Riggers, fitters and forestry crews need to lift, drag or tension loads where there is no power and often no room to stand well. They need a portable lever chain hoist: one person hangs it from an anchor, hooks on the load and works a lever. It is used upright, sideways or lying down, indoors and out, in dust and rain, and it gets dropped.

The load must stay where it is whenever the hand leaves the lever, while lifting and while lowering. With no load on, the user must be able to pull the chain through quickly by hand, in either direction, to take up or give slack. Both hooks must swivel, and each needs a latch that shuts by itself behind the bar it hangs on.

The load chain must be short-link hoist chain to EN 818-7, so that any service shop can replace it. We expect to sell 20,000 hoists a year.

| Target | Limit |
|---|---|
| Rated load | 750 kg |
| Proof load, without lasting deformation | 1,125 kg |
| Lift | 3 m |
| Pull on the lever at rated load | at most 250 N |
| Reach of the lever from its pivot | at most 320 mm |
| Depth of the body along the lever's pivot | at most 170 mm |
| Mass with chain | at most 9.5 kg |
| Round bar that each hook takes, latch shut behind it | up to 22 mm |

The designer's answer:

**What 750 kg asks of one hand**

The load pulls with 7,360 N, and with 11,040 N at proof. I take one fall of 6 x 18 mm chain. Its two wire sections carry 7,360 / 56.5 = 130 MPa. A 5 mm chain would see 187 MPa, which leaves less for wear.

The sheave has four pockets, so it moves 8 x 18 = 144 mm of chain a turn and the load acts at 22.9 mm. That makes 169 Nm. Three pockets would need less torque, but the standing links would then reach to 7.5 mm from the axis, where the drive shaft has to pass. Five would raise the torque by a quarter.

Even a 320 mm lever, held about 270 mm out, would need over 600 N without gears. So there must be a reduction.

**One axis for chain, gears and brake**

The simple layout puts the sheave beside the drive shaft, with one pair of gears. For the same ratio that means 10 and 46 teeth of module 2: a wheel 96 mm across, axes 56 mm apart, and 3.7 kN on one small pinion.

Instead the shaft runs through the hollow sheave. Its pinion drives two opposite idlers, and these drive a load gear on the sheave's end. The teeth are 23/10 and 22/11, which gives 4.6 to 1, and both pairs work at 34 mm centres, so input and output share an axis. The shaft carries 169 / 4.6 = 36.7 Nm, and each pinion mesh 1.8 kN if the idlers share equally. To let them share, the shaft is guided only near the brake. Further down it has 0.2 mm of play in the bore, so the pinion floats between the wheels.

Greased gears sit on one side of the frame and the dry brake on the other. Two 4.76 mm plates of S355, 32 mm apart on four stays, carry the load between them. The top hook's pin lies nearly in line with the loaded chain when the plates lean about 40 degrees, so the body hangs that way, and rollers and stripper are set for it.

**Keeping the chain in its pockets**

Flat links bear with their shoulders in the pockets, and standing links run in an 8 mm groove. Two grooved rollers hold the chain in, and a stripper reaches into the groove to peel it out. Sheave, reduction gears and shaft are case-hardened 16MnCr5, because links and teeth both wear them.

**A brake that the load itself applies**

A plain ratchet would hold the load, but to lower it someone must lift a pawl under load, and the lever then kicks. I use a screw brake. A change gear on the shaft's thread squeezes friction disc, ratchet disc and friction disc against a keyed hub. Two pawls stop the ratchet from running back. The load tries to unwind the shaft and so tightens the screw. Turning the lever the other way slackens it until the shaft slips and catches up.

The thread is Tr14 with five starts and a 10 mm lead, a slope of 13.8 degrees. A single 2 mm start would slope at 2.8 degrees and jam shut at a friction of 0.15. At that friction each newton of squeeze takes 2.7 Nmm in the thread. The linings are rated at 0.4 dry; counting only 0.3, one face holds 0.3 x 20.1 = 6.0 Nmm, over twice as much. The squeeze at rated load is 36.7 / (6.0 + 2.7), about 4.2 kN, or 3.4 MPa on the lining.

**Free chain, but only without a load**

In neutral, the handwheel turns the change gear back by 45 degrees and opens the stack by 10 x 45 / 360 = 1.25 mm. A spring of about 22 N holds it open. A lug in the gear meets a cam on the shaft flank to flank, so the screw cannot wedge open. The cam's hexagon and the five starts allow resetting in 12 degree steps as the linings wear.

**The lever and its selector**

The lever is two pressed steel shells around the change gear. A double-nosed pawl between them drives the gear one way, the other way or not at all. A sprung plunger, about 7 N, keeps it in place and lets the nose ride over the teeth on the return stroke. The middle of the grip is 239 mm from the shaft, so the pull is 36.7 / 0.239 = 154 N before losses.

**Hooks that swivel without a thread**

Each hook is forged 42CrMo4 with a 24 mm head, trapped between two riveted yoke halves. The 14 mm neck sees 48 MPa. There is no nut to work loose.

**What 20,000 a year allows**

- Plates and stripper are blanked; the plates' bearing seats are finished after piercing. Ratchet and pawls are fine blanked, hardened and ground.
- Covers and lever shells are drawn from 1.52 mm DC01, which keeps the mass down. Their bends are generous and holes are pierced after drawing.
- Hooks, yokes and sheave are drop forged with draft. The sheave's pockets are forged in.
- Shaft and idler pinions start as headed blanks, and are turned, hobbed, hardened and ground.
- Change pawl and stop cam are sintered, so they have straight walls. Handwheel and selector are zinc die castings, cored to even walls.
- Chain, linings, bushes, keys, clips, dowels, rivets, screws and nuts are bought.

**Order of assembly**

1. Put bushes, dowels, stays, sheave, stripper, rollers and the finished top hook on the gear plate; close with the brake plate.
2. From the gear side, add load gear, thrust washer, shaft and idlers, with the wheels' timing holes opposite each other. Fit the gear cover.
3. From the brake side, add hub, linings, ratchet, pawls and springs, then the brake cover together with the inner lever.
4. Screw on the change gear; fit cam, castle nut and split pin.
5. Fit selector shaft and pawl, outer lever, knob, grip and handwheel.
6. Reeve the chain; fit bottom hook and end ring.

**Check against the brief**

- **Rated load, 750 kg:** to be tested. The sheave's spline, its thinnest section, sees about 100 MPa in torsion. Tooth roots are estimated at 420 MPa.
- **Proof load, 1,125 kg:** to be tested. Stresses rise by half, to 195 MPa in the chain.
- **Lift, 3 m:** met. The 182 links make 3,276 mm. Of these, 72 mm lie round the sheave, at most 73 mm on each side reach the body's edge, and 17 mm lie in the bottom yoke. That leaves 3,276 - 72 - 146 - 17 = 3,041 mm of travel. With 158 links it would be only about 2.6 m.
- **Pull, 250 N:** to be tested; about 190 N is expected with greased gears.
- **Lever, 320 mm:** met, 286 mm to the end of the grip.
- **Depth, 170 mm:** met, 149 mm, or 150.3 mm with the brake open.
- **Mass, 9.5 kg:** met, about 8.7 kg.
- **Hook and latch, 22 mm bar:** met. The bar passes the open latch with nearly 25 mm of room, and the latch shuts behind bars up to about 24 mm, which leaves 2 mm for forging tolerance. With bowls 6 mm shallower it would shut only behind 18 mm.
- **Holding the load:** to be tested. By the sums above the brake holds working loads while its linings are dry. With the brake set to free chain, a light load may run instead of closing it; this needs a test, and if one runs, the spring must be weaker or the change gear be given some drag. The label on the lever is still blank in the model; it must carry the warning that free chain is for an empty hook only, and that the handwheel must be turned shut before a load is hooked on.
- **Free chain by hand:** to be tested, for the drag.
- **Upright, sideways or lying down:** to be tested. Springs, not weight, work the pawls, selector and latches, but slack chain must also feed in untwisted.
- **Swivelling hooks:** missed at the top. Both hooks turn in their yokes, but the top one, turned edge-on, reaches the height of the lever's lower edge, so the two can touch there: both are at 59 + 45 = 104 mm. Before release the lever must sit higher or the hook become narrower.
- **Chain to EN 818-7:** met, grade T, 6 x 18. The links are 7.6 mm wide inside (at least 7.2) and 19.6 mm outside (at most 20.2).
- **Dust, rain and drops:** missed. The covers have no seals, and the linings must stay dry. They must give way to a grade that still grips when soaked, well above the 2.7 / 20.1 = 0.13 below which the load no longer tightens the screw; it has to be found and tested. Dust and drops are to be tested too.
- **20,000 a year:** the processes suit it; not costed.

The model that follows still has the dry linings. They hold up its release, because a load could fall.

design.py (build123d, millimetres) builds the pieces and their assembly, and ends with product, the parts list, where each made piece names the folder of its shop programs. Its other words: bodies: what moves as one, the first standing still; joins: how the copies of a body hold; joints: a tree, each at 0 in the pose drawn; flexible: thin and springy; stops: copies that meet at the end of a range; couples: gears, screws, belts and cables; followers: pushed along until they touch; springs: their two ends; order: each copy with the way it comes from, and how far; show: about six seconds of the product at work; stands: false if it is held, hung or bolted down; mounted: what a wall, door or bench holds; in_place: wound, tied or threaded where it sits; carries: the load of its use; yearly: how many are made in a year; spec: the ratings, loads, sizes and flows of such a product. Part 1 of 2:

FILE: design.py
import functools
import math

from build123d import *


RATED = 7360  # newtons, 750 kg
SHEET = 1.52  # covers and lever halves
STRIP = 1.21  # latch and spring seat
PLAY = 0.2  # of a pin in a punched hole, or between faces
ON_Z = (Align.CENTER, Align.CENTER, Align.MIN)


def polar(radius, angle):
    return Vector(radius, 0).rotate(Axis.Z, angle)


def symmetric(half):
    """Corners (x, y, radius) of a right half, completed by the left half."""
    return half + [(-x, y, r) for x, y, r in reversed(half) if x]


# Frame
PLATE_T, SPAN, Z_CHAIN = 4.76, 32, 59
Z_GEAR_FACE, Z_BRAKE_FACE = Z_CHAIN - SPAN / 2 - PLATE_T, Z_CHAIN + SPAN / 2 + PLATE_T
PLATE = [(-49, 54.7, 9), (17, 73.5, 20), (49, 53.6, 9), (49, -54.6, 9), (0, -69.5, 40), (-49, -54.6, 9)]
STAY_X, STAY_Y, STAY_D, STAY_THREAD, STAY_END = 40, 48, 12, 8, 18.5
STAY_HOLE = STAY_THREAD + PLAY
STAYS = [(x, y) for x in (-STAY_X, STAY_X) for y in (-STAY_Y, STAY_Y)]
TOP_PIN, TOP_PIN_D, TOP_PIN_END_D = (20, 56), 14, 12  # in line with the loaded chain; its shoulders lie between the plates
HANG = 50  # direction of the top hook when the hoist hangs under load
ROLLER_D, ROLLER_CORE, ROLLER_PIN = 20, 8, 8
ROLLERS = [polar(40, HANG + side * 90) for side in (1, -1)]
STRIPPER_TIP, STRIPPER_ROOT, STRIPPER_END, TENON_AT, TENON_W = 13.5, 28.5, 52, 41, 12
SHEAVE_BUSH, IDLER_BUSH, COVER_BUSH = (30, 34, 6.5, 42), (12, 14, 7, 20), (8, 10, 5.5, 15)  # bore, seat, length and flange, ISO 3547; the sheave's is shorter than the standard's
(JOURNAL, BUSH_D), (IDLER_JOURNAL, IDLER_BUSH_D), (COVER_JOURNAL, COVER_BUSH_D) = SHEAVE_BUSH[:2], IDLER_BUSH[:2], COVER_BUSH[:2]
BUSH_FLANGE = (BUSH_D - JOURNAL) / 2
DOWELS, DOWEL_D, DOWEL_L, DOWEL_PLAY = [(-41, 0), (41, 0)], 4, 8, 0.07  # they set the gear cover's bushes in line with the plate's
RUN = 0.06  # clearance of machined fits

# Covers
DOME_FOOT_R, GEAR_COVER_RIM, COVER_HOLE, COVER_BLANK = 3, 2, 8.4, (180, 220)
BRAKE_DOME_R, BRAKE_BUMP, Z_BRAKE_DOME, BRAKE_DOME_EDGE, BRAKE_DOME_HOLE = 44, (50, 118, 14), 103.7, 8, 57
GEAR_DOME_R, GEAR_DOME_EDGE, BEARING_PLATE_W = 28.5, 7, 26

# Load chain EN 818-7, 6 x 18, and the sheave that mates with it
WIRE, PITCH, LINK_W, WELD_D = 6, 18, 19.6, 6.5  # the standard allows 7.2 inside to 20.2 outside
LINK_R = (LINK_W - WIRE) / 2
LINK_HALF, LINK_JOINT = (PITCH + WIRE) / 2 - LINK_R, (PITCH - WIRE) / 2  # from a link's middle to the centre of its bend, and of the next link's wire
POCKETS, POCKET_L, POCKET_W, POCKET_VEE, POCKET_CORNER, POCKET_BED = 4, 33, 20.4, 40, 6, 2.5  # on the floor; a link bears with its shoulders
POCKET_FLARE, WELD_RELIEF = 49, (3, 19, 0.7)  # a link swings out at 45 degrees, and the rest is draft
POCKET_FLOOR = (PITCH / math.tan(math.pi / 2 / POCKETS) - WIRE * math.tan(math.pi / 2 / POCKETS) - WIRE) / 2
DRUM_D, GROOVE_D, GROOVE_W = 54, 24.6, 8
DRUM_W = SPAN - 2 * (BUSH_FLANGE + PLAY)
SHEAVE_ANGLE, POCKET_ANGLE = 90, 45  # of the sheave in the hoist, and of its first pocket from its first keyway
SPLINE_D, SPLINE_ROOT, SPLINE_W = 28, 23, 8

# Gears as (module, teeth, shift): 23/10 x 22/11 = 4.6 to 1; the shifts of each pair spread its centres by 1
PINION, WHEEL, IDLER, LOAD_GEAR, CHANGE_GEAR = (2, 10, 0.35), (2, 23, 0.2), (2, 11, 0.35), (2, 22, 0.2), (3, 20, 0)
BACKLASH, CENTRES, WHEEL_SEAT_D = 0.15, 34, 22
IDLERS = [(0, CENTRES), (0, -CENTRES)]
RATIO = WHEEL[1] / PINION[1] * LOAD_GEAR[1] / IDLER[1]
Z_LOAD_GEAR, LOAD_GEAR_W, Z_SHEAVE_END, THRUST_WASHER = 20.3, 16.5, 20.2, (17, 30, 1)  # the washer keeps the load gear on the sheave
Z_WHEEL, WHEEL_W, Z_PINION, PINION_W = 7.5, 10, 7.5, 11.5
CIRCLIP_D, CIRCLIP_T, CIRCLIP_GROOVE, CIRCLIP_ROOM = 21, 1.2, (1.5, 2.8), 32  # DIN 471 22 x 1.2, sunk in each wheel
TIMING_AT, TIMING_D = (18.5, 0), 2  # the holes of the two wheels are set opposite each other

# Drive shaft and load brake
SHAFT_D, SHAFT_NECK, SEAT_D, TIP_D, SHAFT_STEPS = 17, 16, 14, 10, (37, 66)
SHAFT_FLOAT = 0.2  # the shaft runs on its upper land, and its pinion floats between the wheels, so that they share the load
THREAD_ROOT, THREAD_P, STARTS, THREAD_FLAT = 11.5, 2, 5, 0.7  # Tr14 x 10 (P2)
LEAD, NUT_BORE, NUT_ROOT = THREAD_P * STARTS, SEAT_D - THREAD_P, SEAT_D + 0.5
Z_HUB, Z_THREAD, Z_CAM, Z_TIP, Z_SHAFT_END, RELIEF, RELIEF_D = 80.5, 103, 118.5, 124.5, 140, 6, 11.3
KEY_W, KEY_L, KEY_DEPTH = 5, 14, 3  # two opposite keys DIN 6885 A
BRAKE_D, SPIGOT_D, HUB_FLANGE, HUB_L, DISC_T, RATCHET_T = 50, 30, 4.5, 15.5, 2.5, 4.6
Z_KEY, Z_RATCHET = Z_HUB + HUB_L / 2, Z_HUB + HUB_FLANGE + DISC_T
Z_CHANGE = Z_RATCHET + RATCHET_T + DISC_T
FRICTION_DISC = (SPIGOT_D + 0.5, BRAKE_D, DISC_T)
RATCHET_TEETH, RATCHET_TIP, RATCHET_ROOT, RATCHET_ANGLE = 24, 31, 27.5, 55.3
PAWL = [(25.5, -21.2, 0.6), (30, -14.5, 2), (27, -3, 8), (5, 10, 9), (-12, 8, 9), (-9, -11, 9), (19.5, -12, 3)]
PAWL_AT, PAWL_PIN_D, PAWL_COLLAR_D, CLIP_D, CLIP_T = (-10, 44), 8, 11, 7, 0.9  # clip DIN 6799
RATCHET_BORE, PAWL_BORE = SPIGOT_D + 1.5 * PLAY, PAWL_PIN_D + 1.5 * PLAY
SPRING_WIRE, SPRING_COIL_R, SPRING_BEND_R, SPRING_FOOT = 1, 6.4, 1.2, 13
PAWL_SPRING_HOLE, SPRING_HOLE_D = (PAWL_AT[0] + SPRING_COIL_R, PAWL_AT[1] - SPRING_FOOT - SPRING_BEND_R), 1.3
FREE_SPRING = dict(wire=1.6, outer=29, active_coils=2, free_length=25, fitted_length=10)
Z_NUT = Z_HUB + HUB_L + FREE_SPRING["fitted_length"]
Z_TEETH, TEETH_W, Z_HANDWHEEL, RECESS_D, RECESS_DEPTH = 107.5, 10, 126, 26, 10

# Brake stop: a lug in the change gear's recess meets the nose of a cam on the shaft, flank to flank, so that it cannot wedge
BRAKE_OPENS = 45  # six sides of the hexagon and five starts of the thread set it in steps of 12 degrees
CAM_HEX, CAM_T, CAM_HUB_R, CAM_NOSE_R, CAM_NOSE_ANGLE = 10, 8, 8.6, 12.6, 50
STOP_LUG_R, STOP_LUG_ANGLE, STOP_LUG_SUNK, STOP_RELIEF_W = 9, 40, 2, 4

# Handwheel and castle nut DIN 935 M10
HANDWHEEL_H, HANDWHEEL_FLOOR, RIM_H, LOBES, LOBE_R, VALLEY_R, CUP_R, MOUTH_R = 23, 3, 11, 8, 38, 32.5, 23.5, 27
HANDWHEEL_ANGLE, SCREW_CIRCLE_R, SCREW_D, SCREW_L, SCREW_HOLE, SPRING_WASHER_T = 36, 17.5, 5, 12, 5.5, 1.2
HANDWHEEL_SCREWS = [polar(SCREW_CIRCLE_R, 120 * k) for k in range(3)]
CASTLE_AF, CASTLE_HEX, CASTLE_H, CROWN_D, SPLIT_PIN_D = 16, 8, 12, 15, 2.5
Z_CASTLE = Z_CAM + CAM_T
Z_SPLIT_PIN = Z_CASTLE + CASTLE_HEX + 1.5

# Lever: it points along -y, heights count from its lower edge
Z_LEVER, LEVER_ANGLE, LEVER_H, LEVER_EDGE, LEVER_W = 104, -11.5, 18, 4.5, 37
LEVER = symmetric([(0, 62, 45), (64, 1, 14), (35.5, -34, 30), (32.5, -124, 80), (LEVER_W / 2, -166, 80), (LEVER_W / 2, -282, 8)])
BEAD_R, BEAD = 3.8, [(52.5, -6, 0), (45.5, -14.5, 1.3), (36.8, -25, 2.4), (31.2, -42, 2.5), (30.2, -65, 2.3), (29.2, -95, 1.4), (27.5, -122, 0)]
EARS, TAIL_SCREW, POST_D, POST_L = [(-44, 0), (44, 0)], (0, -119), 7.1, 16  # tail screw and posts
GEAR_BOSS, SELECTOR_BOSS, INNER_BOSS = (29, 3), (8, 4), (8, 1.5)  # top radius, height
INNER_LEVER, INNER_H, CURL_GAP, CURL_R = symmetric(LEVER[:3] + [(32.2, -133, 24)]), 8, 3, 31.5
INNER_Z = LEVER_H - SHEET - POST_L
INNER_FLOOR = INNER_Z + SHEET
SELECTOR, SELECTOR_SWING, SELECTOR_D, SELECTOR_HEX, SELECTOR_PIN_D = (0, -51), 50, 8, 8, 3  # shaft and pin
KNOB_Z, KNOB_D, KNOB_H, KNOB_L, KNOB_PIN_Z = 23, 19, 14, 39, 5.5
CHANGE_PAWL = symmetric([(0, 9.5, 7.5), (13, 2.7, 4), (29, 5.5, 0.6), (29, -1, 1.5), (9.5, -4.5, 1.5), (8, -12.5, 16.5), (5, -16.5, 1), (0, -15.5, 2.5)])  # its tail lifts the plunger at an even 28 degrees
CHANGE_PAWL_T, CHANGE_PAWL_HUB = 11, 13
PLUNGER_Y, PLUNGER_Z, PLUNGER_HEAD_R, PLUNGER_LAND, PLUNGER_D, PLUNGER_L = -66.7, 10.5, 3.5, 7.5, 4.5, 34
PLUNGER_SPRING = dict(wire=0.7, outer=6.5, active_coils=13, free_length=30, fitted_length=22.5)
SEAT_L, SEAT_W, SEAT_H = 26, 14, 14  # one leg guides the plunger's head, the other its stem
SEAT_Y = PLUNGER_Y - PLUNGER_LAND - PLUNGER_SPRING["fitted_length"]
GRIP_Y, GRIP_L, GRIP_W, GRIP_H, GRIP_EDGE, GRIP_SQUEEZE, HATCH, DIAMONDS = -192, 94, 42, 23.5, 5.5, 0.6, (6, 9.5), (5, 8)
LABEL, LABEL_T = symmetric([(27, -63.5, 1), (27, -118, 3), (21.5, -136, 1)]), 0.2

# Hooks: the shank lies along y, y = 0 is the face of the yoke
HOOK = [((-10, 3), (10, 3), 10), ((-9.8, 12), (10.5, 11), 9.5), ((-5.5, 23.5), (15.5, 19), 9.5), ((3.5, 33.5), (28, 26), 10),
        ((13.5, 44.5), (39.5, 38), 10.5), ((18.5, 57.5), (45, 57), 11), ((14, 73), (36, 86.5), 11), ((7.5, 81), (18.5, 104), 11),
        ((-1.5, 83.5), (-3, 107.5), 10.5), ((-10.5, 79.5), (-23, 98.5), 10), ((-15.5, 71), (-33, 83.5), 9), ((-18.5, 60), (-38, 66), 8),
        ((-20.5, 53), (-40, 56), 7), ((-29.5, 45.5), (-42, 47.5), 5.2), ((-36, 40), (-42.5, 41), 3), ((-39, 38), (-42, 38.5), 1.4)]  # inner edge, outer edge, half thickness
COLLAR_D, NECK_D, HEAD_D, NECK_L, HEAD_L, SWIVEL_PLAY, DRAFT = 24, 14, 24, 8, 8, 0.5, 7
LATCH_AT, LATCH_LEAN, LATCH_OPENS, LATCH_SCREW_D, LATCH_SCREW_L, LUG_R, LUG_T = (-13.5, 16.5), -1, 47, 4, 20, 5, 4
LATCH_W, LATCH_BACK, LATCH_L, FORK_W, FORK_DEPTH, LATCH_WIRE = 14, 7, 44, 8, 7, 0.8  # fork and spring
LATCH_SIDE = [(-LATCH_BACK, -4.5, 0), (4.5, -4.5, 4.4), (4.5, 5, 4), (0.5, 12, 4), (-2, LATCH_L, 1), (-LATCH_BACK, LATCH_L, 0)]
FLANGE_T, RIVET_D, RIVET_X, TOP_RIVETS, BOTTOM_RIVETS, BOX_W = 5, 6, 22, (-9.5,), (-11.5, -28.5), 30
TOP_FLANGE = symmetric([(33, 0, 8), (31, -14, 8), (14, -31, 3)])
TOP_YOKE_L, TOP_YOKE_H, TOP_EYE_R, TOP_FORK = 45, 15.2, 11.5, [(-26, 0, 0), (-31, 6, 3), (-70, 6, 0)]  # eye and fork
BOTTOM_FLANGE = symmetric([(14, 0, 3), (31, -3, 8), (31, -38, 8)])
BOTTOM_BOX_L, BOTTOM_BOX_H, BOTTOM_BOSS_L, BOTTOM_BOSS_H = 22, 17, 46.5, 12.5
BOTTOM_FORK = [(-40.5, 0, 0), (-41.2, 6, 5), (-45.5, 10.4, 4), (-70, 10.4, 0)]  # it just clears the second link
CHAIN_PIN_Y, CHAIN_PIN_D, CHAIN_PIN_THREAD, CHAIN_PIN_L, CHAIN_PIN_HEAD, CHAIN_SLOT = -33, 7, 6, 35, (11, 4), (23, 3.5)  # shank, head and slot
WASHER_T = 1.6  # ISO 7089 M8 and ISO 7093 M6
RING_R, RING_WIRE = 25.5, (2.4, 1.6)

HEADINGS, SEATED, TAUT, SLACK = [-8, -8, -8, 15, 45, 0, -45, -89, -135], 4, 0.08, 0.6
FALL_WAY = [(-105, 12, 58), (-140, 16, 48), (-185, 24, 24), (-215, 27, 11), (-250, 26, 8.5), (-320, 21, 8.5), (-367, 28, 10), (-376, 80, 11.5), (-352, 95, 9.5),
            (-200, 96, 8.5), (-155, 89, 11.5), (-113, 125, 8.5), (-114, 162, 10), (-165, 173, 9), (-270, 166, 8.5), (-365, 171, 9), (-396, 192, 8.5),
            (-399, 252, 13), (-360, 266, 10), (-135, 253, 10), (-112, 278, 10.5), (-117, 329, 9), (-200, 339, 8.5), (-300, 340, 8.5), (-345, 338, 8.5),
            (-387, 355, 12), (-386, 410, 10), (-340, 431, 9), (-280, 433, 9), (-215, 419, 10.5), (-150, 401, 11), (-112, 392, 14), (-89, 395, 18)]
TAIL_WAY = [(-32, -67, 56), (-60, -68, 46), (-100, -63, 24), (-135, -62, 11), (-170, -64, 9), (-240, -67, 8.5), (-305, -58, 8.5), (-349, -60, 14),
            (-349, -106, 11), (-310, -105, 9.5), (-265, -120, 9), (-228, -126, 11), (-172, -141, 10.5)]
BOTTOM_HOOK_HEADINGS = (45, 98)
TAIL_END_HEADINGS = (-50, -90, -130, -170, *[180] * 8, -140, -100, -60, -20, *[0] * 8)  # an even number, so that the last link stands and takes the ring


def outline(corners):
    """A face from corners (x, y, radius)."""
    if sum(a[0] * b[1] - a[1] * b[0] for a, b in zip(corners, corners[1:] + corners[:1])) < 0:
        corners = corners[::-1]
    with BuildSketch() as sketch:
        with BuildLine():
            FilletPolyline([c[:2] for c in corners], radius=[c[2] for c in corners], close=True)
        make_face()
    return sketch.face()


def turned(profile, axis=Axis.Z):
    """A body of revolution from corners (radius, place along the axis), some with a fillet as a third number."""
    with BuildPart() as body:
        with BuildSketch(Plane.XZ if axis == Axis.Z else Plane.XY):
            add(outline([(*corner, 0)[:3] for corner in profile]))
        revolve(axis=axis)
    return body.part


def ring(bore, outside, height, edge=0):
    r, big = bore / 2, outside / 2
    corners = [(r, 0), (big, 0), (big, height), (r, height)]
    return corners if not edge else [(r, edge), (r + edge, 0), (big - edge, 0), (big, edge), (big, height - edge), (big - edge, height), (r + edge, height), (r, height - edge)]


def sector(radius, angle):
    """A slice of a disc about +x."""
    with BuildSketch() as piece:
        with BuildLine():
            rim = CenterArc((0, 0), radius, -angle / 2, angle)
            Polyline(rim @ 1, (0, 0), rim @ 0)
        make_face()
    return piece.face()


def tip_radius(gear):
    module, count, shift = gear
    return module * (count / 2 + 1 + shift)


@functools.cache
def teeth(gear):
    """Involute teeth of 20 degrees, the first on +x."""
    module, count, shift = gear
    pressure, tip = math.radians(20), tip_radius(gear)
    base, root = module * count / 2 * math.cos(pressure), tip - 2.25 * module
    half = (math.pi / 2 + 2 * shift * math.tan(pressure) - BACKLASH / module) / count + math.tan(pressure) - pressure

    def flank(r, side):
        roll = math.acos(min(base / r, 1))
        return polar(r, side * math.degrees(half - math.tan(roll) + roll))

    low = root + 0.6 * module
    feet = {side: flank(root, side).rotate(Axis.Z, side * math.degrees(0.42 * module / root)) for side in (-1, 1)}
    with BuildLine() as tooth:
        for side, foot in feet.items():
            Spline([flank(low + (tip - low) * k / 5, side) for k in range(6)])
            Bezier(flank(low, side), flank(root, side), foot)
        ThreePointArc(flank(tip, -1), (tip, 0), flank(tip, 1))
        ThreePointArc(feet[1], polar(root, 180 / count), feet[-1].rotate(Axis.Z, 360 / count))
    return Face(Wire([edge.rotate(Axis.Z, 360 * k / count) for k in range(count) for edge in tooth.edges()]))


def threaded(profile, root, mouth, start):
    """A turned body, less the grooves of the brake thread; one of them passes +x at the height start."""
    wide = THREAD_FLAT / 2 + abs(mouth - root) * math.tan(math.radians(15))
    section = Face(Wire.make_polygon([(root, 0, -THREAD_FLAT / 2), (mouth, 0, -wide), (mouth, 0, wide), (root, 0, THREAD_FLAT / 2)]))
    groove = Solid.sweep(section, Wire([Edge.make_helix(LEAD, LEAD, root)]), is_frenet=True)
    with BuildPart() as body:
        add(turned(profile))
        for k in range(-STARTS - 1, 2 * STARTS):
            add(groove.moved(Pos(0, 0, start + k * THREAD_P)), mode=Mode.SUBTRACT)
    return body.part


def wire(moves, diameter):
    """Bent wire from the origin along +x, first bending toward +y. Moves: a length, ("turn", angle) or (angle, radius, pitch)."""
    at, heading, toward = Vector(), Vector(1, 0, 0), Vector(0, 1, 0)
    with BuildPart() as bent:
        with BuildLine():
            for move in moves:
                if not isinstance(move, tuple):
                    at = Line(at, at + heading * move) @ 1
                elif move[0] == "turn":
                    toward = toward.rotate(Axis((0, 0, 0), heading), move[1])
                else:
                    angle, radius, pitch = move
                    axis, count = Axis((0, 0, 0), heading.cross(toward)), math.ceil(angle / 90)
                    for part in [angle / count] * count:
                        end = at + (toward - toward.rotate(axis, part)) * radius + axis.direction * pitch * part / 360
                        handle = 4 / 3 * math.tan(math.radians(part / 4)) * radius
                        Bezier(at, at + heading * handle, end - heading.rotate(axis, part) * handle, end)
                        at, heading, toward = end, heading.rotate(axis, part), toward.rotate(axis, part)
        with BuildSketch(Plane.YZ):
            Circle(diameter / 2)
        sweep()
    return bent.part


# Frame

TENON_SLOT, TENON_SLOT_W = [polar(TENON_AT + side * (TENON_W / 2 - 0.8), HANG + 180) for side in (1, -1)], PLATE_T + 0.6


def side_plate(own_holes):
    with BuildPart() as plate:
        with BuildSketch():
            add(outline(PLATE))
            for places, d in PLATE_HOLES + PLATE_SEATS + own_holes:
                with Locations(places):
                    Circle(d / 2, mode=Mode.SUBTRACT)
            SlotCenterPoint(polar(TENON_AT, HANG + 180), TENON_SLOT[0], TENON_SLOT_W, mode=Mode.SUBTRACT)
        extrude(amount=PLATE_T)
    return plate.part


def twice(place):
    return [place, (-place[0], -place[1])]


PLATE_HOLES = [(STAYS, STAY_HOLE), (ROLLERS, ROLLER_PIN + PLAY)]
PLATE_SEATS = [([(0, 0)], BUSH_D), ([TOP_PIN], TOP_PIN_END_D + PLAY)]


def make_gear_plate():
    return side_plate([(IDLERS, IDLER_BUSH_D), (DOWELS, DOWEL_D)])


def make_brake_plate():
    return side_plate([(twice(PAWL_AT), PAWL_PIN_D + PLAY / 2), (twice(PAWL_SPRING_HOLE), SPRING_HOLE_D)])


def stay_profile(end_d=STAY_THREAD):
    half = [(STAY_D / 2, SPAN / 2 - 0.4), (STAY_D / 2 - 0.4, SPAN / 2), (end_d / 2, SPAN / 2), (end_d / 2, SPAN / 2 + STAY_END - 0.8), (end_d / 2 - 0.8, SPAN / 2 + STAY_END), (0, SPAN / 2 + STAY_END)]
    return [(r, -z) for r, z in reversed(half)] + half


def make_stay():
    return turned(stay_profile())


def top_pin_profile():
    body, pin, shoulder, end = (TOP_PIN_D - PLAY) / 2, TOP_PIN_END_D / 2, SPAN / 2 - PLAY, SPAN / 2 + PLATE_T - PLAY
    half = [(body, shoulder - 0.2), (body - 0.2, shoulder), (pin, shoulder), (pin, end - 0.4), (pin - 0.4, end), (0, end)]
    return [(r, -z) for r, z in reversed(half)] + half


def make_top_pin():
    return turned(top_pin_profile())


def roller_profile():
    shoulder, end, pin, big = SPAN / 2 - PLAY, SPAN / 2 + PLATE_T - PLAY, ROLLER_PIN / 2, ROLLER_D / 2
    half = [(ROLLER_CORE / 2, GROOVE_W / 2), (big, GROOVE_W / 2), (big, shoulder - 1), (big - 1, shoulder), (pin, shoulder), (pin, end - 0.5), (pin - 0.5, end), (0, end)]
    return [(r, -z) for r, z in reversed(half)] + half


def make_guide_roller():
    return turned(roller_profile())


STRIPPER_HALF, NOSE_HALF = SPAN / 2 - PLAY, GROOVE_W / 2 - 0.4
STRIPPER = symmetric([(NOSE_HALF, STRIPPER_TIP, 2.5), (NOSE_HALF, STRIPPER_ROOT, 1), (STRIPPER_HALF, STRIPPER_ROOT, 2.5), (STRIPPER_HALF, TENON_AT - TENON_W / 2, 0.5),
                      (STRIPPER_HALF + PLATE_T, TENON_AT - TENON_W / 2, 2), (STRIPPER_HALF + PLATE_T, TENON_AT + TENON_W / 2, 2), (STRIPPER_HALF, TENON_AT + TENON_W / 2, 0.5), (STRIPPER_HALF, STRIPPER_END, 2.5)])

def make_stripper():
    with BuildPart() as stripper:
        extrude(outline(STRIPPER), PLATE_T)
    return stripper.part

# Covers: each is the body under its outer skin, less the body under its inner skin. z = 0 lies on the plate.

def cover_form(dome, height, edge, inset):
    with BuildPart() as form:
        with BuildSketch(Plane.XY.offset(SHEET - inset)):
            Rectangle(*COVER_BLANK)
        extrude(amount=inset - 2 * SHEET)
        with BuildSketch(Plane.XY.offset(SHEET - inset)):
            add(offset(dome, -inset, mode=Mode.PRIVATE) if inset else dome)
        extrude(amount=height - SHEET)
        fillet(form.edges().group_by(Axis.Z)[-1], edge - inset)
        flange = form.faces().filter_by(Plane.XY).sort_by(Axis.Z)[1]
        fillet(flange.inner_wires()[0].edges(), DOME_FOOT_R + inset)
    return form.part


def brake_cover_form(inset):
    with BuildSketch() as dome:
        Circle(BRAKE_DOME_R)
        RectangleRounded(*BRAKE_BUMP)
        fillet([v for v in dome.vertices() if abs(math.hypot(v.X, v.Y) - BRAKE_DOME_R) < 0.01 and abs(v.Y) > 1], 10)
    return cover_form(dome.face(), Z_BRAKE_DOME - Z_BRAKE_FACE, BRAKE_DOME_EDGE, inset)


def make_brake_cover():
    with BuildPart() as cover:
        add(brake_cover_form(0))
        add(brake_cover_form(SHEET), mode=Mode.SUBTRACT)
        extrude(outline(PLATE), Z_BRAKE_DOME, mode=Mode.INTERSECT)
        Hole(BRAKE_DOME_HOLE / 2)
        with Locations(STAYS):
            Hole(COVER_HOLE / 2)
    return cover.part


def gear_cover_form(inset):
    with BuildSketch() as dome:
        SlotCenterToCenter(2 * CENTRES, 2 * GEAR_DOME_R, rotation=90)
    with BuildPart() as form:
        add(cover_form(dome.face(), Z_GEAR_FACE, GEAR_DOME_EDGE, inset))
        mirror(about=Plane.XY, mode=Mode.REPLACE)
    return form.part


def make_gear_cover():
    with BuildPart() as cover:
        add(gear_cover_form(0))
        add(gear_cover_form(SHEET), mode=Mode.SUBTRACT)
        with BuildSketch():
            offset(outline(PLATE), GEAR_COVER_RIM)
        extrude(amount=-Z_GEAR_FACE, mode=Mode.INTERSECT)
        with Locations(STAYS):
            Hole(COVER_HOLE / 2)
        with Locations(DOWELS):
            Hole((DOWEL_D + DOWEL_PLAY) / 2)
    return cover.part


def make_bearing_plate():  # it lies in the gear cover, whose floor shuts its bores
    with BuildPart() as plate:
        with BuildSketch():
            SlotCenterToCenter(2 * CENTRES, BEARING_PLATE_W, rotation=90)
        extrude(amount=PLATE_T)
        with Locations(IDLERS):
            Hole(COVER_BUSH_D / 2)
    return plate.part


# Sheave and gears

SHEAVE_TOP, SHEAVE_END, SPLINE_TOP = Z_HUB - 1.5 * PLAY - Z_CHAIN, Z_SHEAVE_END - Z_CHAIN, Z_LOAD_GEAR + LOAD_GEAR_W - Z_CHAIN


def sheave_ends(stock=0):
    """The outside from each end to the middle of the drum: spline and journal below, journal above."""
    spline, journal, drum, face = (SPLINE_D - PLAY) / 2, (JOURNAL - RUN) / 2, DRUM_D / 2, DRUM_W / 2
    below = [(spline - 0.5, SHEAVE_END), (spline, SHEAVE_END + 0.5), (spline, SPLINE_TOP), (journal - 0.4, SPLINE_TOP), (journal + stock, SPLINE_TOP + 0.4 + stock),
             (journal + stock, -face), (drum - 1, -face), (drum, 1 - face)]
    above = [(journal - 0.5, SHEAVE_TOP), (journal + stock, SHEAVE_TOP - 0.5 - stock), (journal + stock, face), (drum - 1, face), (drum, face - 1)]
    return below, above


SHEAVE_BORE = [(SHAFT_D / 2, SHEAVE_TOP), (SHAFT_D / 2, SHEAVE_END + 0.5), (SHAFT_D / 2 + 0.5, SHEAVE_END)]
SHEAVE_SIDES = [Plane.YZ.rotated((0, 0, 360 * k / POCKETS)) for k in range(POCKETS)]


def pocket():
    """The room for a flat link, which lies along x on z = 0, and for its weld."""
    flare, draft, vee = (math.tan(math.radians(angle)) for angle in (POCKET_FLARE, DRAFT, POCKET_VEE))
    length, width, depth = WELD_RELIEF
    with BuildPart() as room:
        for height in (0, DRUM_D / 4):
            end, side = POCKET_L / 2 + height * flare, POCKET_W / 2 + height * draft
            with BuildSketch(Plane.XY.offset(height)):
                add(outline(symmetric([(x, y, POCKET_CORNER) for x, y in ((end - side * vee, side), (end, 0), (end - side * vee, -side))])))
        loft()
        fillet(room.edges().group_by(Axis.Z)[0], POCKET_BED)
        for height in (0, WIRE / 2):
            with BuildSketch(Plane.XY.offset(height - depth)):
                Rectangle(length + 2 * height * flare, width + 2 * height * draft)
        loft()
    return room.part


def pocketed(body):
    with BuildPart() as sheave:
        add(body)
        with Locations(*[side.rotated((0, 0, POCKET_ANGLE)).offset(POCKET_FLOOR) for side in SHEAVE_SIDES]):
            add(pocket(), mode=Mode.SUBTRACT)
    return sheave.part


def make_load_sheave():
    below, above = sheave_ends()
    with BuildPart() as sheave:
        add(pocketed(turned(below + above[::-1] + SHEAVE_BORE)))
        with Locations((0, 0, -GROOVE_W / 2)):
            add(turned(ring(GROOVE_D, DRUM_D + 2, GROOVE_W)), mode=Mode.SUBTRACT)
        with BuildSketch(*[side.offset(SPLINE_ROOT / 2) for side in SHEAVE_SIDES]):
            with Locations((0, SHEAVE_END)):
                SlotOverall(2 * (SPLINE_TOP - SHEAVE_END - 0.5), SPLINE_W, rotation=90)
        extrude(amount=SPLINE_W, mode=Mode.SUBTRACT)
    return sheave.part


def spline_hole():
    with BuildSketch() as hole:
        Circle(SPLINE_D / 2)
        with PolarLocations(SPLINE_ROOT / 2 + PLAY, POCKETS):
            Rectangle(SPLINE_W, SPLINE_W - 0.1, align=(Align.MIN, Align.CENTER), mode=Mode.SUBTRACT)
    return hole.face()


COUNTERBORE = [(SPLINE_D / 2 + 0.3, LOAD_GEAR_W), (SPLINE_D / 2, LOAD_GEAR_W - 0.3), (SPLINE_D / 2, LOAD_GEAR_W - SPLINE_W / 2 - 0.5)]  # clears the round ends of the keyways


def make_load_gear():
    with BuildPart() as gear:
        extrude(teeth(LOAD_GEAR), LOAD_GEAR_W)
        extrude(spline_hole(), LOAD_GEAR_W, dir=(0, 0, 1), mode=Mode.SUBTRACT)
        add(turned([(0, LOAD_GEAR_W), *COUNTERBORE, (0, COUNTERBORE[-1][1])]), mode=Mode.SUBTRACT)
    return gear.part


IDLER_L, IDLER_FOOT, IDLER_END = Z_LOAD_GEAR + LOAD_GEAR_W - Z_WHEEL, COVER_BUSH[2], IDLER_BUSH[2]


def idler_profile(stock=0):
    foot, journal, seat, tip = (COVER_JOURNAL - RUN) / 2 + stock, (IDLER_JOURNAL - RUN) / 2 + stock, WHEEL_SEAT_D / 2, tip_radius(IDLER)
    return [(0, -IDLER_FOOT), (foot - 0.5, -IDLER_FOOT), (foot, 0.5 - IDLER_FOOT), (foot, 0), (seat - 0.5, 0), (seat, 0.5), (seat, WHEEL_W), (tip, WHEEL_W), (tip, IDLER_L),
            (journal, IDLER_L), (journal, IDLER_L + IDLER_END - 0.5), (journal - 0.5, IDLER_L + IDLER_END), (0, IDLER_L + IDLER_END)]


def make_idler_pinion():
    low, high = CIRCLIP_GROOVE
    with BuildPart() as pinion:
        extrude(teeth(IDLER), IDLER_L)
        with Locations((0, 0, -IDLER_FOOT)):
            Cylinder(IDLER_JOURNAL / 2, IDLER_FOOT + IDLER_L + IDLER_END, align=ON_Z)
        add(turned([(r + 1, z) if r == tip_radius(IDLER) else (r, z) for r, z in idler_profile()]), mode=Mode.INTERSECT)
        with Locations((0, 0, low)):
            add(turned(ring(CIRCLIP_D, CIRCLIP_ROOM, high - low)), mode=Mode.SUBTRACT)
    return pinion.part


def wheel_hole():
    """It takes the pinion's turned-down teeth as a spline."""
    with BuildSketch() as hole:
        add(teeth((IDLER[0], IDLER[1], IDLER[2] + 0.07)))
        Circle((WHEEL_SEAT_D + PLAY / 2) / 2, mode=Mode.INTERSECT)
    return hole.face()


def make_idler_wheel():
    with BuildPart() as wheel:
        extrude(teeth(WHEEL), WHEEL_W)
        extrude(wheel_hole(), WHEEL_W, dir=(0, 0, 1), mode=Mode.SUBTRACT)
        Cylinder(CIRCLIP_ROOM / 2, CIRCLIP_GROOVE[1], align=ON_Z, mode=Mode.SUBTRACT)
        with Locations(TIMING_AT):
            Hole(TIMING_D / 2)
    return wheel.part


def shaft_parts(thread_d, stock=0):
    """Neck, lands, thread relief and front end, from the pinion's shoulder to the tip, with heights as in the hoist."""
    neck, loose, land, seat = SHAFT_NECK / 2, (SHAFT_D - SHAFT_FLOAT) / 2, (SHAFT_D - RUN) / 2 + stock, (SEAT_D - RUN / 2) / 2
    (low, high), corners, tip = SHAFT_STEPS, THREAD_ROOT / 2 - 0.05, TIP_D / 2
    return ([(neck, Z_PINION + PINION_W), (neck, low - 2)],
            [(loose, low), (loose, high - 1), (land, high), (land, Z_HUB), (seat, Z_HUB)],
            [(seat, Z_THREAD - RELIEF), (RELIEF_D / 2, Z_THREAD - RELIEF), (RELIEF_D / 2, Z_THREAD), (thread_d / 2, Z_THREAD)],
            [(thread_d / 2, Z_CAM), (corners, Z_CAM), (corners, Z_TIP), (tip, Z_TIP), (tip, Z_SHAFT_END - 1), (tip - 1, Z_SHAFT_END)])


def make_drive_shaft():
    with BuildPart() as shaft:
        add(turned(sum(shaft_parts(RELIEF_D - 0.2), [(0, Z_SHAFT_END), (0, Z_PINION + PINION_W)])))
        with BuildSketch(Plane.XY.offset(Z_PINION)):
            add(teeth(PINION))
        extrude(amount=PINION_W)
        with Locations((0, 0, Z_THREAD)):
            add(threaded(ring(0, SEAT_D - RUN / 2, Z_CAM - Z_THREAD), THREAD_ROOT / 2, SEAT_D / 2 + 0.3, 0))
        with BuildSketch(Plane.XY.offset(Z_CAM)):
            Circle(SEAT_D / 2)
            RegularPolygon(CAM_HEX / 2, 6, major_radius=False, rotation=CAM_ANGLE - SHAFT_ANGLE, mode=Mode.SUBTRACT)
        extrude(amount=Z_TIP - Z_CAM, mode=Mode.SUBTRACT)
        with BuildSketch(*[Plane.YZ.rotated((0, 0, angle)).offset(SEAT_D / 2 - KEY_DEPTH) for angle in (0, 180)]):
            with Locations((0, Z_KEY)):
                SlotOverall(KEY_L, KEY_W, rotation=90)
        extrude(amount=KEY_W, mode=Mode.SUBTRACT)
        with Locations(Plane.YZ * Pos(0, Z_SPLIT_PIN)):
            Hole(SPLIT_PIN_D / 2)
    return shaft.part


# Load brake

HUB = [(SEAT_D / 2, 0.3), (SEAT_D / 2 + 0.3, 0), (BRAKE_D / 2 - 0.5, 0), (BRAKE_D / 2, 0.5), (BRAKE_D / 2, HUB_FLANGE), (SPIGOT_D / 2, HUB_FLANGE), (SPIGOT_D / 2, HUB_L - 0.5), (SPIGOT_D / 2 - 0.5, HUB_L), (SEAT_D / 2, HUB_L)]
HUB_KEYWAY = SEAT_D / 2 + KEY_W - KEY_DEPTH + 0.3


def make_brake_hub():
    with BuildPart() as hub:
        add(turned(HUB))
        Box(2 * HUB_KEYWAY, KEY_W, HUB_L, align=ON_Z, mode=Mode.SUBTRACT)
    return hub.part


RATCHET = [(*tuple(polar(r, 360 * k / RATCHET_TEETH + a))[:2], 0.3) for k in range(RATCHET_TEETH) for r, a in ((RATCHET_TIP, -1.5), (RATCHET_TIP, 0), (RATCHET_ROOT, 0))]


def make_ratchet_disc():
    with BuildPart() as ratchet:
        extrude(outline(RATCHET), RATCHET_T)
        Hole(RATCHET_BORE / 2)
    return ratchet.part


def make_brake_pawl():
    with BuildPart() as pawl:
        extrude(outline(PAWL), RATCHET_T)
        Hole(PAWL_BORE / 2)
    return pawl.part


PAWL_COLLAR_H = Z_RATCHET - Z_BRAKE_FACE
CLIP_Z = PAWL_COLLAR_H + RATCHET_T + PLAY
PAWL_PIN_H, RIVET_HEAD_D, RIVET_HEAD_H = CLIP_Z + CLIP_T + 2, 11, 1.5
PAWL_PIN = [(PAWL_PIN_D / 2, 0), (PAWL_COLLAR_D / 2, 0), (PAWL_COLLAR_D / 2, PAWL_COLLAR_H), (PAWL_PIN_D / 2, PAWL_COLLAR_H), (PAWL_PIN_D / 2, PAWL_PIN_H - 0.5), (PAWL_PIN_D / 2 - 0.5, PAWL_PIN_H), (0, PAWL_PIN_H)]
RIVETED_TAIL = [(0, -PLATE_T - RIVET_HEAD_H), (RIVET_HEAD_D / 2, -PLATE_T - RIVET_HEAD_H), (RIVET_HEAD_D / 2, -PLATE_T), (PAWL_PIN_D / 2, -PLATE_T)]


def make_pawl_pin(tail=RIVETED_TAIL):
    with BuildPart() as pin:
        add(turned(tail + PAWL_PIN))
        with Locations((0, 0, CLIP_Z)):
            add(turned(ring(CLIP_D, PAWL_COLLAR_D, CLIP_T + 0.05)), mode=Mode.SUBTRACT)
    return pin.part


# One end stands in the plate, the other hooks behind the pawl
PAWL_SPRING = [3, (90, SPRING_BEND_R, 0), SPRING_FOOT, ("turn", 90), (3 * 360 + 285, SPRING_COIL_R, 1.35), 21.2, ("turn", 90), (90, SPRING_BEND_R, 0), 4]


def make_pawl_spring():
    return wire(PAWL_SPRING, SPRING_WIRE)


def make_coil_spring(spring):
    return turned(ring(spring["outer"] - 2 * spring["wire"], spring["outer"], spring["fitted_length"]))


def meshed(driver, angle, driven, toward):
    """The angle at which a gear meshes with one that stands at angle, the line of centres pointing toward it."""
    return toward + 180 + (180 + (toward - angle) * driver[1]) / driven[1]


IDLER_ANGLE = meshed(LOAD_GEAR, SHEAVE_ANGLE, IDLER, 90)
SHAFT_ANGLE = 45 + (meshed(WHEEL, IDLER_ANGLE, PINION, -90) - 45) % (360 / PINION[1])
CHANGE_TEETH_ANGLE = LEVER_ANGLE - 90  # either nose of the change pawl finds a gap
CHANGE_H, NUT_Z, TEETH_Z = Z_HANDWHEEL - Z_CHANGE, Z_NUT - Z_CHANGE, Z_TEETH - Z_CHANGE
NUT_GROOVE_Z = NUT_Z + (Z_THREAD + THREAD_P / 2 + LEAD * (CHANGE_TEETH_ANGLE - SHAFT_ANGLE) / 360 - Z_NUT) % THREAD_P - THREAD_P
SCREWS_ANGLE = HANDWHEEL_ANGLE - CHANGE_TEETH_ANGLE  # the lug stands before one of the screws
CAM_ANGLE = HANDWHEEL_ANGLE + BRAKE_OPENS + (STOP_LUG_ANGLE + CAM_NOSE_ANGLE) / 2
STOP_RELIEFS = [[Vector(r, side * STOP_RELIEF_W / 2).rotate(Axis.Z, SCREWS_ANGLE + side * STOP_LUG_ANGLE / 2) for r in (STOP_LUG_R - 2, RECESS_D / 2)] for side in (1, -1)]


def change_gear_profile(rim):
    boss, bore, room, recess, floor, lug = BRAKE_D / 2, NUT_BORE / 2, SPIGOT_D / 2 + 0.5, RECESS_D / 2, CHANGE_H - RECESS_DEPTH, CHANGE_H - STOP_LUG_SUNK
    return [(room, 0), (boss - 0.5, 0), (boss, 0.5), (boss, TEETH_Z), (rim, TEETH_Z), (rim, TEETH_Z + TEETH_W), (boss, TEETH_Z + TEETH_W), (boss, CHANGE_H - 0.5), (boss - 0.5, CHANGE_H),
            (recess, CHANGE_H), (recess, lug), (STOP_LUG_R, lug), (STOP_LUG_R, floor), (bore, floor), (bore, NUT_Z), (room, NUT_Z)]


def make_change_gear():
    with BuildPart() as gear:
        add(threaded(change_gear_profile(BRAKE_D / 2 + 1), NUT_ROOT / 2, NUT_BORE / 2 - 0.3, NUT_GROOVE_Z))
        with BuildSketch(Plane.XY.offset(TEETH_Z)):
            add(teeth(CHANGE_GEAR))
            Circle(BRAKE_D / 2, mode=Mode.SUBTRACT)
        extrude(amount=TEETH_W)
        with BuildSketch(Plane.XY.offset(CHANGE_H)):
            add(sector(RECESS_D / 2, 360 - STOP_LUG_ANGLE), rotation=SCREWS_ANGLE + 180)
            for inner, outer in STOP_RELIEFS:  # the cutter runs on past the lug's flanks
                SlotCenterPoint((inner + outer) / 2, outer, STOP_RELIEF_W)
        extrude(amount=-RECESS_DEPTH, mode=Mode.SUBTRACT)
        with Locations(Location((0, 0, CHANGE_H), SCREWS_ANGLE)), Locations(HANDWHEEL_SCREWS):
            Hole(SCREW_D / 2, SCREW_L + 1)
    return gear.part


def stop_cam_outline():
    with BuildSketch() as cam:
        Circle(CAM_HUB_R)
        add(sector(CAM_NOSE_R, CAM_NOSE_ANGLE))
        fillet([v for v in cam.vertices() if abs(v.Y) > 1], 0.5)
    return cam.face()


def stop_cam_hole():
    with BuildSketch() as hole:
        RegularPolygon((CAM_HEX + PLAY / 2) / 2, 6, major_radius=False)
        fillet(hole.vertices(), 0.5)
    return hole.face()


def make_stop_cam():
    with BuildPart() as cam:
        with BuildSketch():
            add(stop_cam_outline())
            add(stop_cam_hole(), mode=Mode.SUBTRACT)
        extrude(amount=CAM_T)
    return cam.part


RIM = [(*tuple(polar(r, 360 * (k + half) / LOBES))[:2], edge) for k in range(LOBES) for r, half, edge in ((LOBE_R, 0, 9), (VALLEY_R, 0.5, 14))]
RIM_Z = HANDWHEEL_H - RIM_H


def handwheel_cup():
    """The room inside the cup, with the holes in its floor."""
    with BuildPart() as cup:
        add(turned([(0, 0), (RECESS_D / 2, 0), (RECESS_D / 2 + 0.1, HANDWHEEL_FLOOR), (CUP_R, HANDWHEEL_FLOOR, 1), (CUP_R + 1, HANDWHEEL_H - 2.5, 0.5),
                    (MOUTH_R - 0.5, HANDWHEEL_H - 2.5, 0.8), (MOUTH_R, HANDWHEEL_H), (0, HANDWHEEL_H)]))
        with Locations(HANDWHEEL_SCREWS):
            Cone(SCREW_HOLE / 2, SCREW_HOLE / 2 + 0.1, HANDWHEEL_FLOOR, align=ON_Z)
    return cup.part


def make_handwheel():
    with BuildPart() as wheel:
        with BuildSketch(Plane.XY.offset(RIM_Z)):
            add(outline(RIM))
        extrude(amount=RIM_H, taper=2)
        fillet(wheel.edges().group_by(Axis.Z)[-1], 2.5)
        wall = Cone(BRAKE_D / 2, CUP_R + 3.5, HANDWHEEL_H - 4, align=ON_Z)  # its foot sinks into the lever's hole as the discs wear
        with BuildPart(mode=Mode.SUBTRACT) as core:  # the rim is cored from below
            with BuildSketch(Plane.XY.offset(RIM_Z)):
                offset(outline(RIM), -2.2)
            extrude(amount=RIM_H - 4.5, taper=2)
            add(wall, mode=Mode.SUBTRACT)
            fillet(core.edges().group_by(Axis.Z)[-1], 0.8)
        add(handwheel_cup(), mode=Mode.SUBTRACT)
    return wheel.part

# Lever

def lever_form(inset):
    with BuildPart() as form:
        with BuildSketch():
            add(offset(outline(LEVER), -inset, mode=Mode.PRIVATE) if inset else outline(LEVER))
        extrude(amount=LEVER_H - inset)
        fillet(form.edges().group_by(Axis.Z)[-1], LEVER_EDGE - inset)
        for place, (radius, height) in (((0, 0), GEAR_BOSS), (SELECTOR, SELECTOR_BOSS)):
            with Locations((*place, LEVER_H - inset)):
                Cone(radius + height - 0.4 * inset, radius - 0.4 * inset, height, align=ON_Z)
        for side in (1, -1):
            with BuildLine():
                bead = Spline([(side * x, y, LEVER_H - LEVER_EDGE + rise) for x, y, rise in BEAD])
            with BuildSketch(Plane(bead @ 0, z_dir=bead % 0, x_dir=(bead % 0).cross(Vector(0, 0, 1)).cross(bead % 0) * -1)):
                Circle(BEAD_R - inset)
            sweep(path=bead)
    return form.part


LEVER_HOLES = [([(0, 0)], BRAKE_D + 2 * PLAY), ([SELECTOR], SELECTOR_D + PLAY), (EARS, SCREW_HOLE), ([TAIL_SCREW], POST_D)]

INNER_LEVER_HOLES = [([SELECTOR], SELECTOR_D + PLAY), (EARS, POST_D), ([TAIL_SCREW], SCREW_HOLE)]


def make_lever():
    with BuildPart() as lever:
        add(lever_form(0))
        add(lever_form(SHEET), mode=Mode.SUBTRACT)
        for places, d in LEVER_HOLES:
            with Locations(places):
                Hole(d / 2)
    return lever.part


def inner_lever_form(inset):
    """z = 0 is its underside."""
    with BuildPart() as form:
        with BuildSketch(Plane.XY.offset(inset)):
            offset(outline(INNER_LEVER), -SHEET - 1.5 * PLAY - inset)
        extrude(amount=INNER_H - inset)
        fillet(form.edges().group_by(Axis.Z)[0], 4 - inset)
        radius, height = INNER_BOSS
        with Locations((*SELECTOR, inset)):
            Cone(radius + height + 0.4 * inset, radius + 0.4 * inset, height, align=ON_Z, mode=Mode.SUBTRACT)
    return form.part


COLLAR_R = BRAKE_D / 2 + PLAY
CURL_AT = COLLAR_R + SHEET + CURL_GAP / 2


def make_inner_lever(rolled=True):
    with BuildPart() as lever:
        add(inner_lever_form(0))
        add(inner_lever_form(SHEET), mode=Mode.SUBTRACT)
        Hole(CURL_AT)
        with BuildSketch(Plane.XZ):  # the neck is rolled over behind the brake cover
            with BuildLine():
                centre_line = CURL_GAP / 2 + SHEET / 2
                bend = CenterArc((CURL_AT, -CURL_GAP / 2), centre_line, 90, 180 if rolled else 90)
                PolarLine(bend @ 1, CURL_R - CURL_AT + (0 if rolled else 1.8 * centre_line), direction=bend % 1)
            trace(line_width=SHEET)
        revolve(axis=Axis.Z)
        for places, d in INNER_LEVER_HOLES:
            with Locations(places):
                Hole(d / 2)
    return lever.part


CHANGE_PAWL_Z = INNER_FLOOR + INNER_BOSS[1] + PLAY
CHANGE_PAWL_H = LEVER_H + SELECTOR_BOSS[1] - SHEET - 3 * PLAY - CHANGE_PAWL_Z


def make_change_pawl():
    with BuildPart() as pawl:
        extrude(outline(CHANGE_PAWL), CHANGE_PAWL_T)
        Cylinder(CHANGE_PAWL_HUB / 2, CHANGE_PAWL_H, align=ON_Z)
        with BuildSketch():
            RegularPolygon((SELECTOR_HEX + PLAY) / 2, 6, major_radius=False)
        extrude(amount=CHANGE_PAWL_H, mode=Mode.SUBTRACT)
    return pawl.part


SELECTOR_FOOT, SELECTOR_TOP = INNER_Z - CHANGE_PAWL_Z, KNOB_Z + 10 - CHANGE_PAWL_Z
SELECTOR_PIN_Z = KNOB_Z + KNOB_PIN_Z - CHANGE_PAWL_Z


def make_selector_shaft():
    with BuildPart() as shaft:
        with Locations((0, 0, SELECTOR_FOOT)):
            Cylinder(SELECTOR_D / 2 - 0.01, SELECTOR_TOP - SELECTOR_FOOT, align=ON_Z)
        chamfer(shaft.edges().filter_by(GeomType.CIRCLE), 0.4)
        with BuildSketch():
            RegularPolygon(SELECTOR_HEX / 2, 6, major_radius=False)
        extrude(amount=CHANGE_PAWL_H)
        with Locations(Plane.YZ * Pos(0, SELECTOR_PIN_Z)):
            Hole(SELECTOR_PIN_D / 2)
    return shaft.part


def make_selector(drilled=True):
    with BuildPart() as knob:
        with BuildSketch() as plan:
            Circle(KNOB_D / 2)
            add(outline(symmetric([(6.5, 0, 0), (3.6, -KNOB_L, 3)])))
            fillet([v for v in plan.vertices() if abs(math.hypot(v.X, v.Y) - KNOB_D / 2) < 0.01 and v.Y < -1], 4)
        extrude(amount=KNOB_H, taper=2)
        fillet(knob.edges().group_by(Axis.Z)[-1], 1.5)
        with BuildPart(mode=Mode.SUBTRACT) as core:  # cored from below
            extrude(outline(symmetric([(3.3, -7.5, 1.5), (1.6, 4 - KNOB_L, 1.4)])), KNOB_H - 3, taper=2)
            Cone((SELECTOR_D + 0.7) / 2, SELECTOR_D / 2, KNOB_H - 3, align=ON_Z)
            fillet(core.edges().group_by(Axis.Z)[-1], 0.5)
        if drilled:
            with Locations(Plane.YZ * Pos(0, KNOB_PIN_Z)):
                Hole(SELECTOR_PIN_D / 2)
    return knob.part


def make_plunger():
    with BuildPart() as plunger:
        Sphere(PLUNGER_HEAD_R, arc_size1=0, align=None)
        add(turned([(0, 0), (PLUNGER_HEAD_R, 0), (PLUNGER_HEAD_R, -PLUNGER_LAND), (PLUNGER_D / 2, -PLUNGER_LAND), (PLUNGER_D / 2, 0.5 - PLUNGER_L), (PLUNGER_D / 2 - 0.5, -PLUNGER_L), (0, -PLUNGER_L)]))
    return plunger.part


def channel(width, height, length):
    """Strip bent to a U: its back lies on z = 0, it runs from y = 0."""
    with BuildPart() as bent:
        for inset, mode in ((0, Mode.ADD), (STRIP, Mode.SUBTRACT)):
            with BuildSketch(Plane.XZ):
                add(outline(symmetric([(width / 2 - inset, height, 0), (width / 2 - inset, inset, 2 * STRIP - inset)])))
            extrude(amount=-length, mode=mode)
    return bent.part


SEAT_HOLE_Z, SEAT_HOLES = PLUNGER_Z - INNER_FLOOR, (2 * PLUNGER_HEAD_R + 1.5 * PLAY, PLUNGER_D + 1.5 * PLAY)


def make_spring_seat():
    with BuildPart() as seat:
        with Locations((0, -SEAT_W / 2)):
            add(channel(SEAT_L, SEAT_H, SEAT_W))
        fillet(seat.edges().filter_by(Axis.X).group_by(Axis.Z)[-1], 2)
        for side, d in zip((1, -1), SEAT_HOLES):
            with Locations(Plane.YZ * Pos(0, SEAT_HOLE_Z, side * SEAT_L / 2)):
                Cylinder(d / 2, SEAT_L / 2, mode=Mode.SUBTRACT)
    return seat.part


def grip_room(length):
    with BuildPart() as room:
        with BuildSketch(Plane.XZ):
            add(outline(symmetric([(LEVER_W / 2 - GRIP_SQUEEZE, LEVER_H / 2 - GRIP_SQUEEZE, LEVER_EDGE), (LEVER_W / 2 - GRIP_SQUEEZE, GRIP_SQUEEZE - LEVER_H / 2, 0.5)])))
        extrude(amount=length)
    return room.part


GRIP_DEPTH = GRIP_Y - min(y for x, y, r in LEVER) + PLAY


def grip_body():
    with BuildPart() as grip:
        with BuildSketch(Plane.XZ):
            RectangleRounded(GRIP_W, GRIP_H, GRIP_EDGE)
        extrude(amount=GRIP_L - 4)
        for start, length, proud, edge in ((0, 4.5, 1.5, 1), (GRIP_L - 9, 9, 0.8, 3)):  # collar and heel
            with BuildPart() as bead:
                with BuildSketch(Plane.XZ.offset(start)):
                    RectangleRounded(GRIP_W + 2 * proud, GRIP_H + 2 * proud, GRIP_EDGE + proud)
                extrude(amount=length)
                fillet(bead.edges().group_by(Axis.Y)[0] + bead.edges().group_by(Axis.Y)[-1], edge)
        (across, along), (columns, rows) = HATCH, DIAMONDS
        with BuildSketch() as hatch:
            Rectangle(columns * across, rows * along)
            for count in ((columns, rows), (columns + 1, rows + 1)):
                with GridLocations(across, along, *count):
                    Polygon((0.4 * across, 0), (0, 0.4 * along), (-0.4 * across, 0), (0, -0.4 * along), mode=Mode.SUBTRACT)
        for side in (1, -1):
            extrude(hatch.sketch.moved(Pos(0, 2 - GRIP_L / 2, side * GRIP_H / 2)), 0.5, dir=(0, 0, -side), mode=Mode.SUBTRACT)
    return grip.part


def make_grip():
    with BuildPart() as grip:
        add(grip_body())
        add(grip_room(GRIP_DEPTH), mode=Mode.SUBTRACT)
    return grip.part


def make_label():
    with BuildPart() as label:
        extrude(outline(LABEL), LABEL_T)
    return label.part


# Hooks and yokes

def shank_profile(play=0):
    """Collar, neck and head of the hook; with play, the room for them in the yoke."""
    neck, head = NECK_D / 2 + play, HEAD_D / 2 + play
    top = [(0, 1), (neck, 1)] if play else [(0, 16), (COLLAR_D / 2, 5.5, 2), (COLLAR_D / 2, 2, 1.5), (neck, 0.8, 2)]
    return top + [(neck, play / 2 - NECK_L, 1.5), (head, play / 2 - NECK_L - 0.9, 1.5), (head, -NECK_L - HEAD_L - play, 2.5), (0, -NECK_L - HEAD_L - 2 - play)]


@functools.cache
def make_hook(drilled=True):
    with BuildPart() as hook:
        for inner, outer, half in HOOK:
            across = Vector(outer) - Vector(inner)
            with BuildSketch(Plane(inner, x_dir=across, z_dir=across.cross(Vector(0, 0, 1)))):
                with BuildLine():
                    for side in (1, -1):
                        Bezier([(u * across.length, side * v * half) for u, v in ((0, 0), (0.07, 1.05), (0.45, 1.25), (0.92, 0.75), (1, 0))])
                make_face()
        loft()
        add(turned(shank_profile(), Axis.Y))
        with BuildSketch():
            with Locations(LATCH_AT):
                Circle(LUG_R)
                Polygon((0, LUG_R), (-2.5, -4.3), (5, -10), (12, 0), (9, 7), align=None)
        extrude(amount=LUG_T / 2, both=True, taper=DRAFT)
        if drilled:
            with Locations(LATCH_AT):
                Hole((LATCH_SCREW_D + PLAY) / 2)
    return hook.part


def yoke_hollows(fork, chain_slot=False):
    """What the split face of a yoke half leaves free: the hook's head, the fork and the last link."""
    with BuildPart() as hollows:
        add(turned(shank_profile(SWIVEL_PLAY), Axis.Y))
        with BuildSketch(Plane.YZ):
            add(outline(fork + [(fork[-1][0], -1, 0), (fork[0][0], -1, 0)]))
        extrude(amount=50, both=True)
        if chain_slot:
            with BuildPart() as slot:
                with BuildSketch(), Locations((0, CHAIN_PIN_Y - 10)):
                    SlotCenterToCenter(20, CHAIN_SLOT[0], rotation=90)
                extrude(amount=CHAIN_SLOT[1], taper=DRAFT)
                fillet(slot.edges().group_by(Axis.Z)[-1], 2)
    return hollows.part


def yoke(blocks, hollows, holes):
    with BuildPart() as half:
        for corners, height in blocks:
            with BuildPart() as block:
                extrude(outline(corners), height, taper=DRAFT)
                fillet(block.edges().group_by(Axis.Z)[-1], 2)
        fillet([e for e in half.edges() if abs(e.center().Z - FLANGE_T) < 0.01 and abs(abs(e.center().X) - BOX_W / 2) < 2 and e.length > 5], 2)
        add(hollows, mode=Mode.SUBTRACT)
        for places, d in holes:
            with Locations(places):
                Hole(d / 2)
    return half.part


def rivets(rows):
    return [(x, y) for x in (-RIVET_X, RIVET_X) for y in rows]


TOP_YOKE_HOLES = [(rivets(TOP_RIVETS), RIVET_D + PLAY), ([(0, -TOP_YOKE_L)], TOP_PIN_D)]
BOTTOM_YOKE_HOLES = [(rivets(BOTTOM_RIVETS), RIVET_D + PLAY), ([(0, CHAIN_PIN_Y)], CHAIN_PIN_D + PLAY)]


def make_top_yoke(holes=TOP_YOKE_HOLES):
    box = symmetric([(BOX_W / 2, 0.2, 4), (TOP_EYE_R + 1, -TOP_YOKE_L - TOP_EYE_R - 1, TOP_EYE_R)])
    return yoke([(TOP_FLANGE, FLANGE_T), (box, TOP_YOKE_H)], yoke_hollows(TOP_FORK), holes)
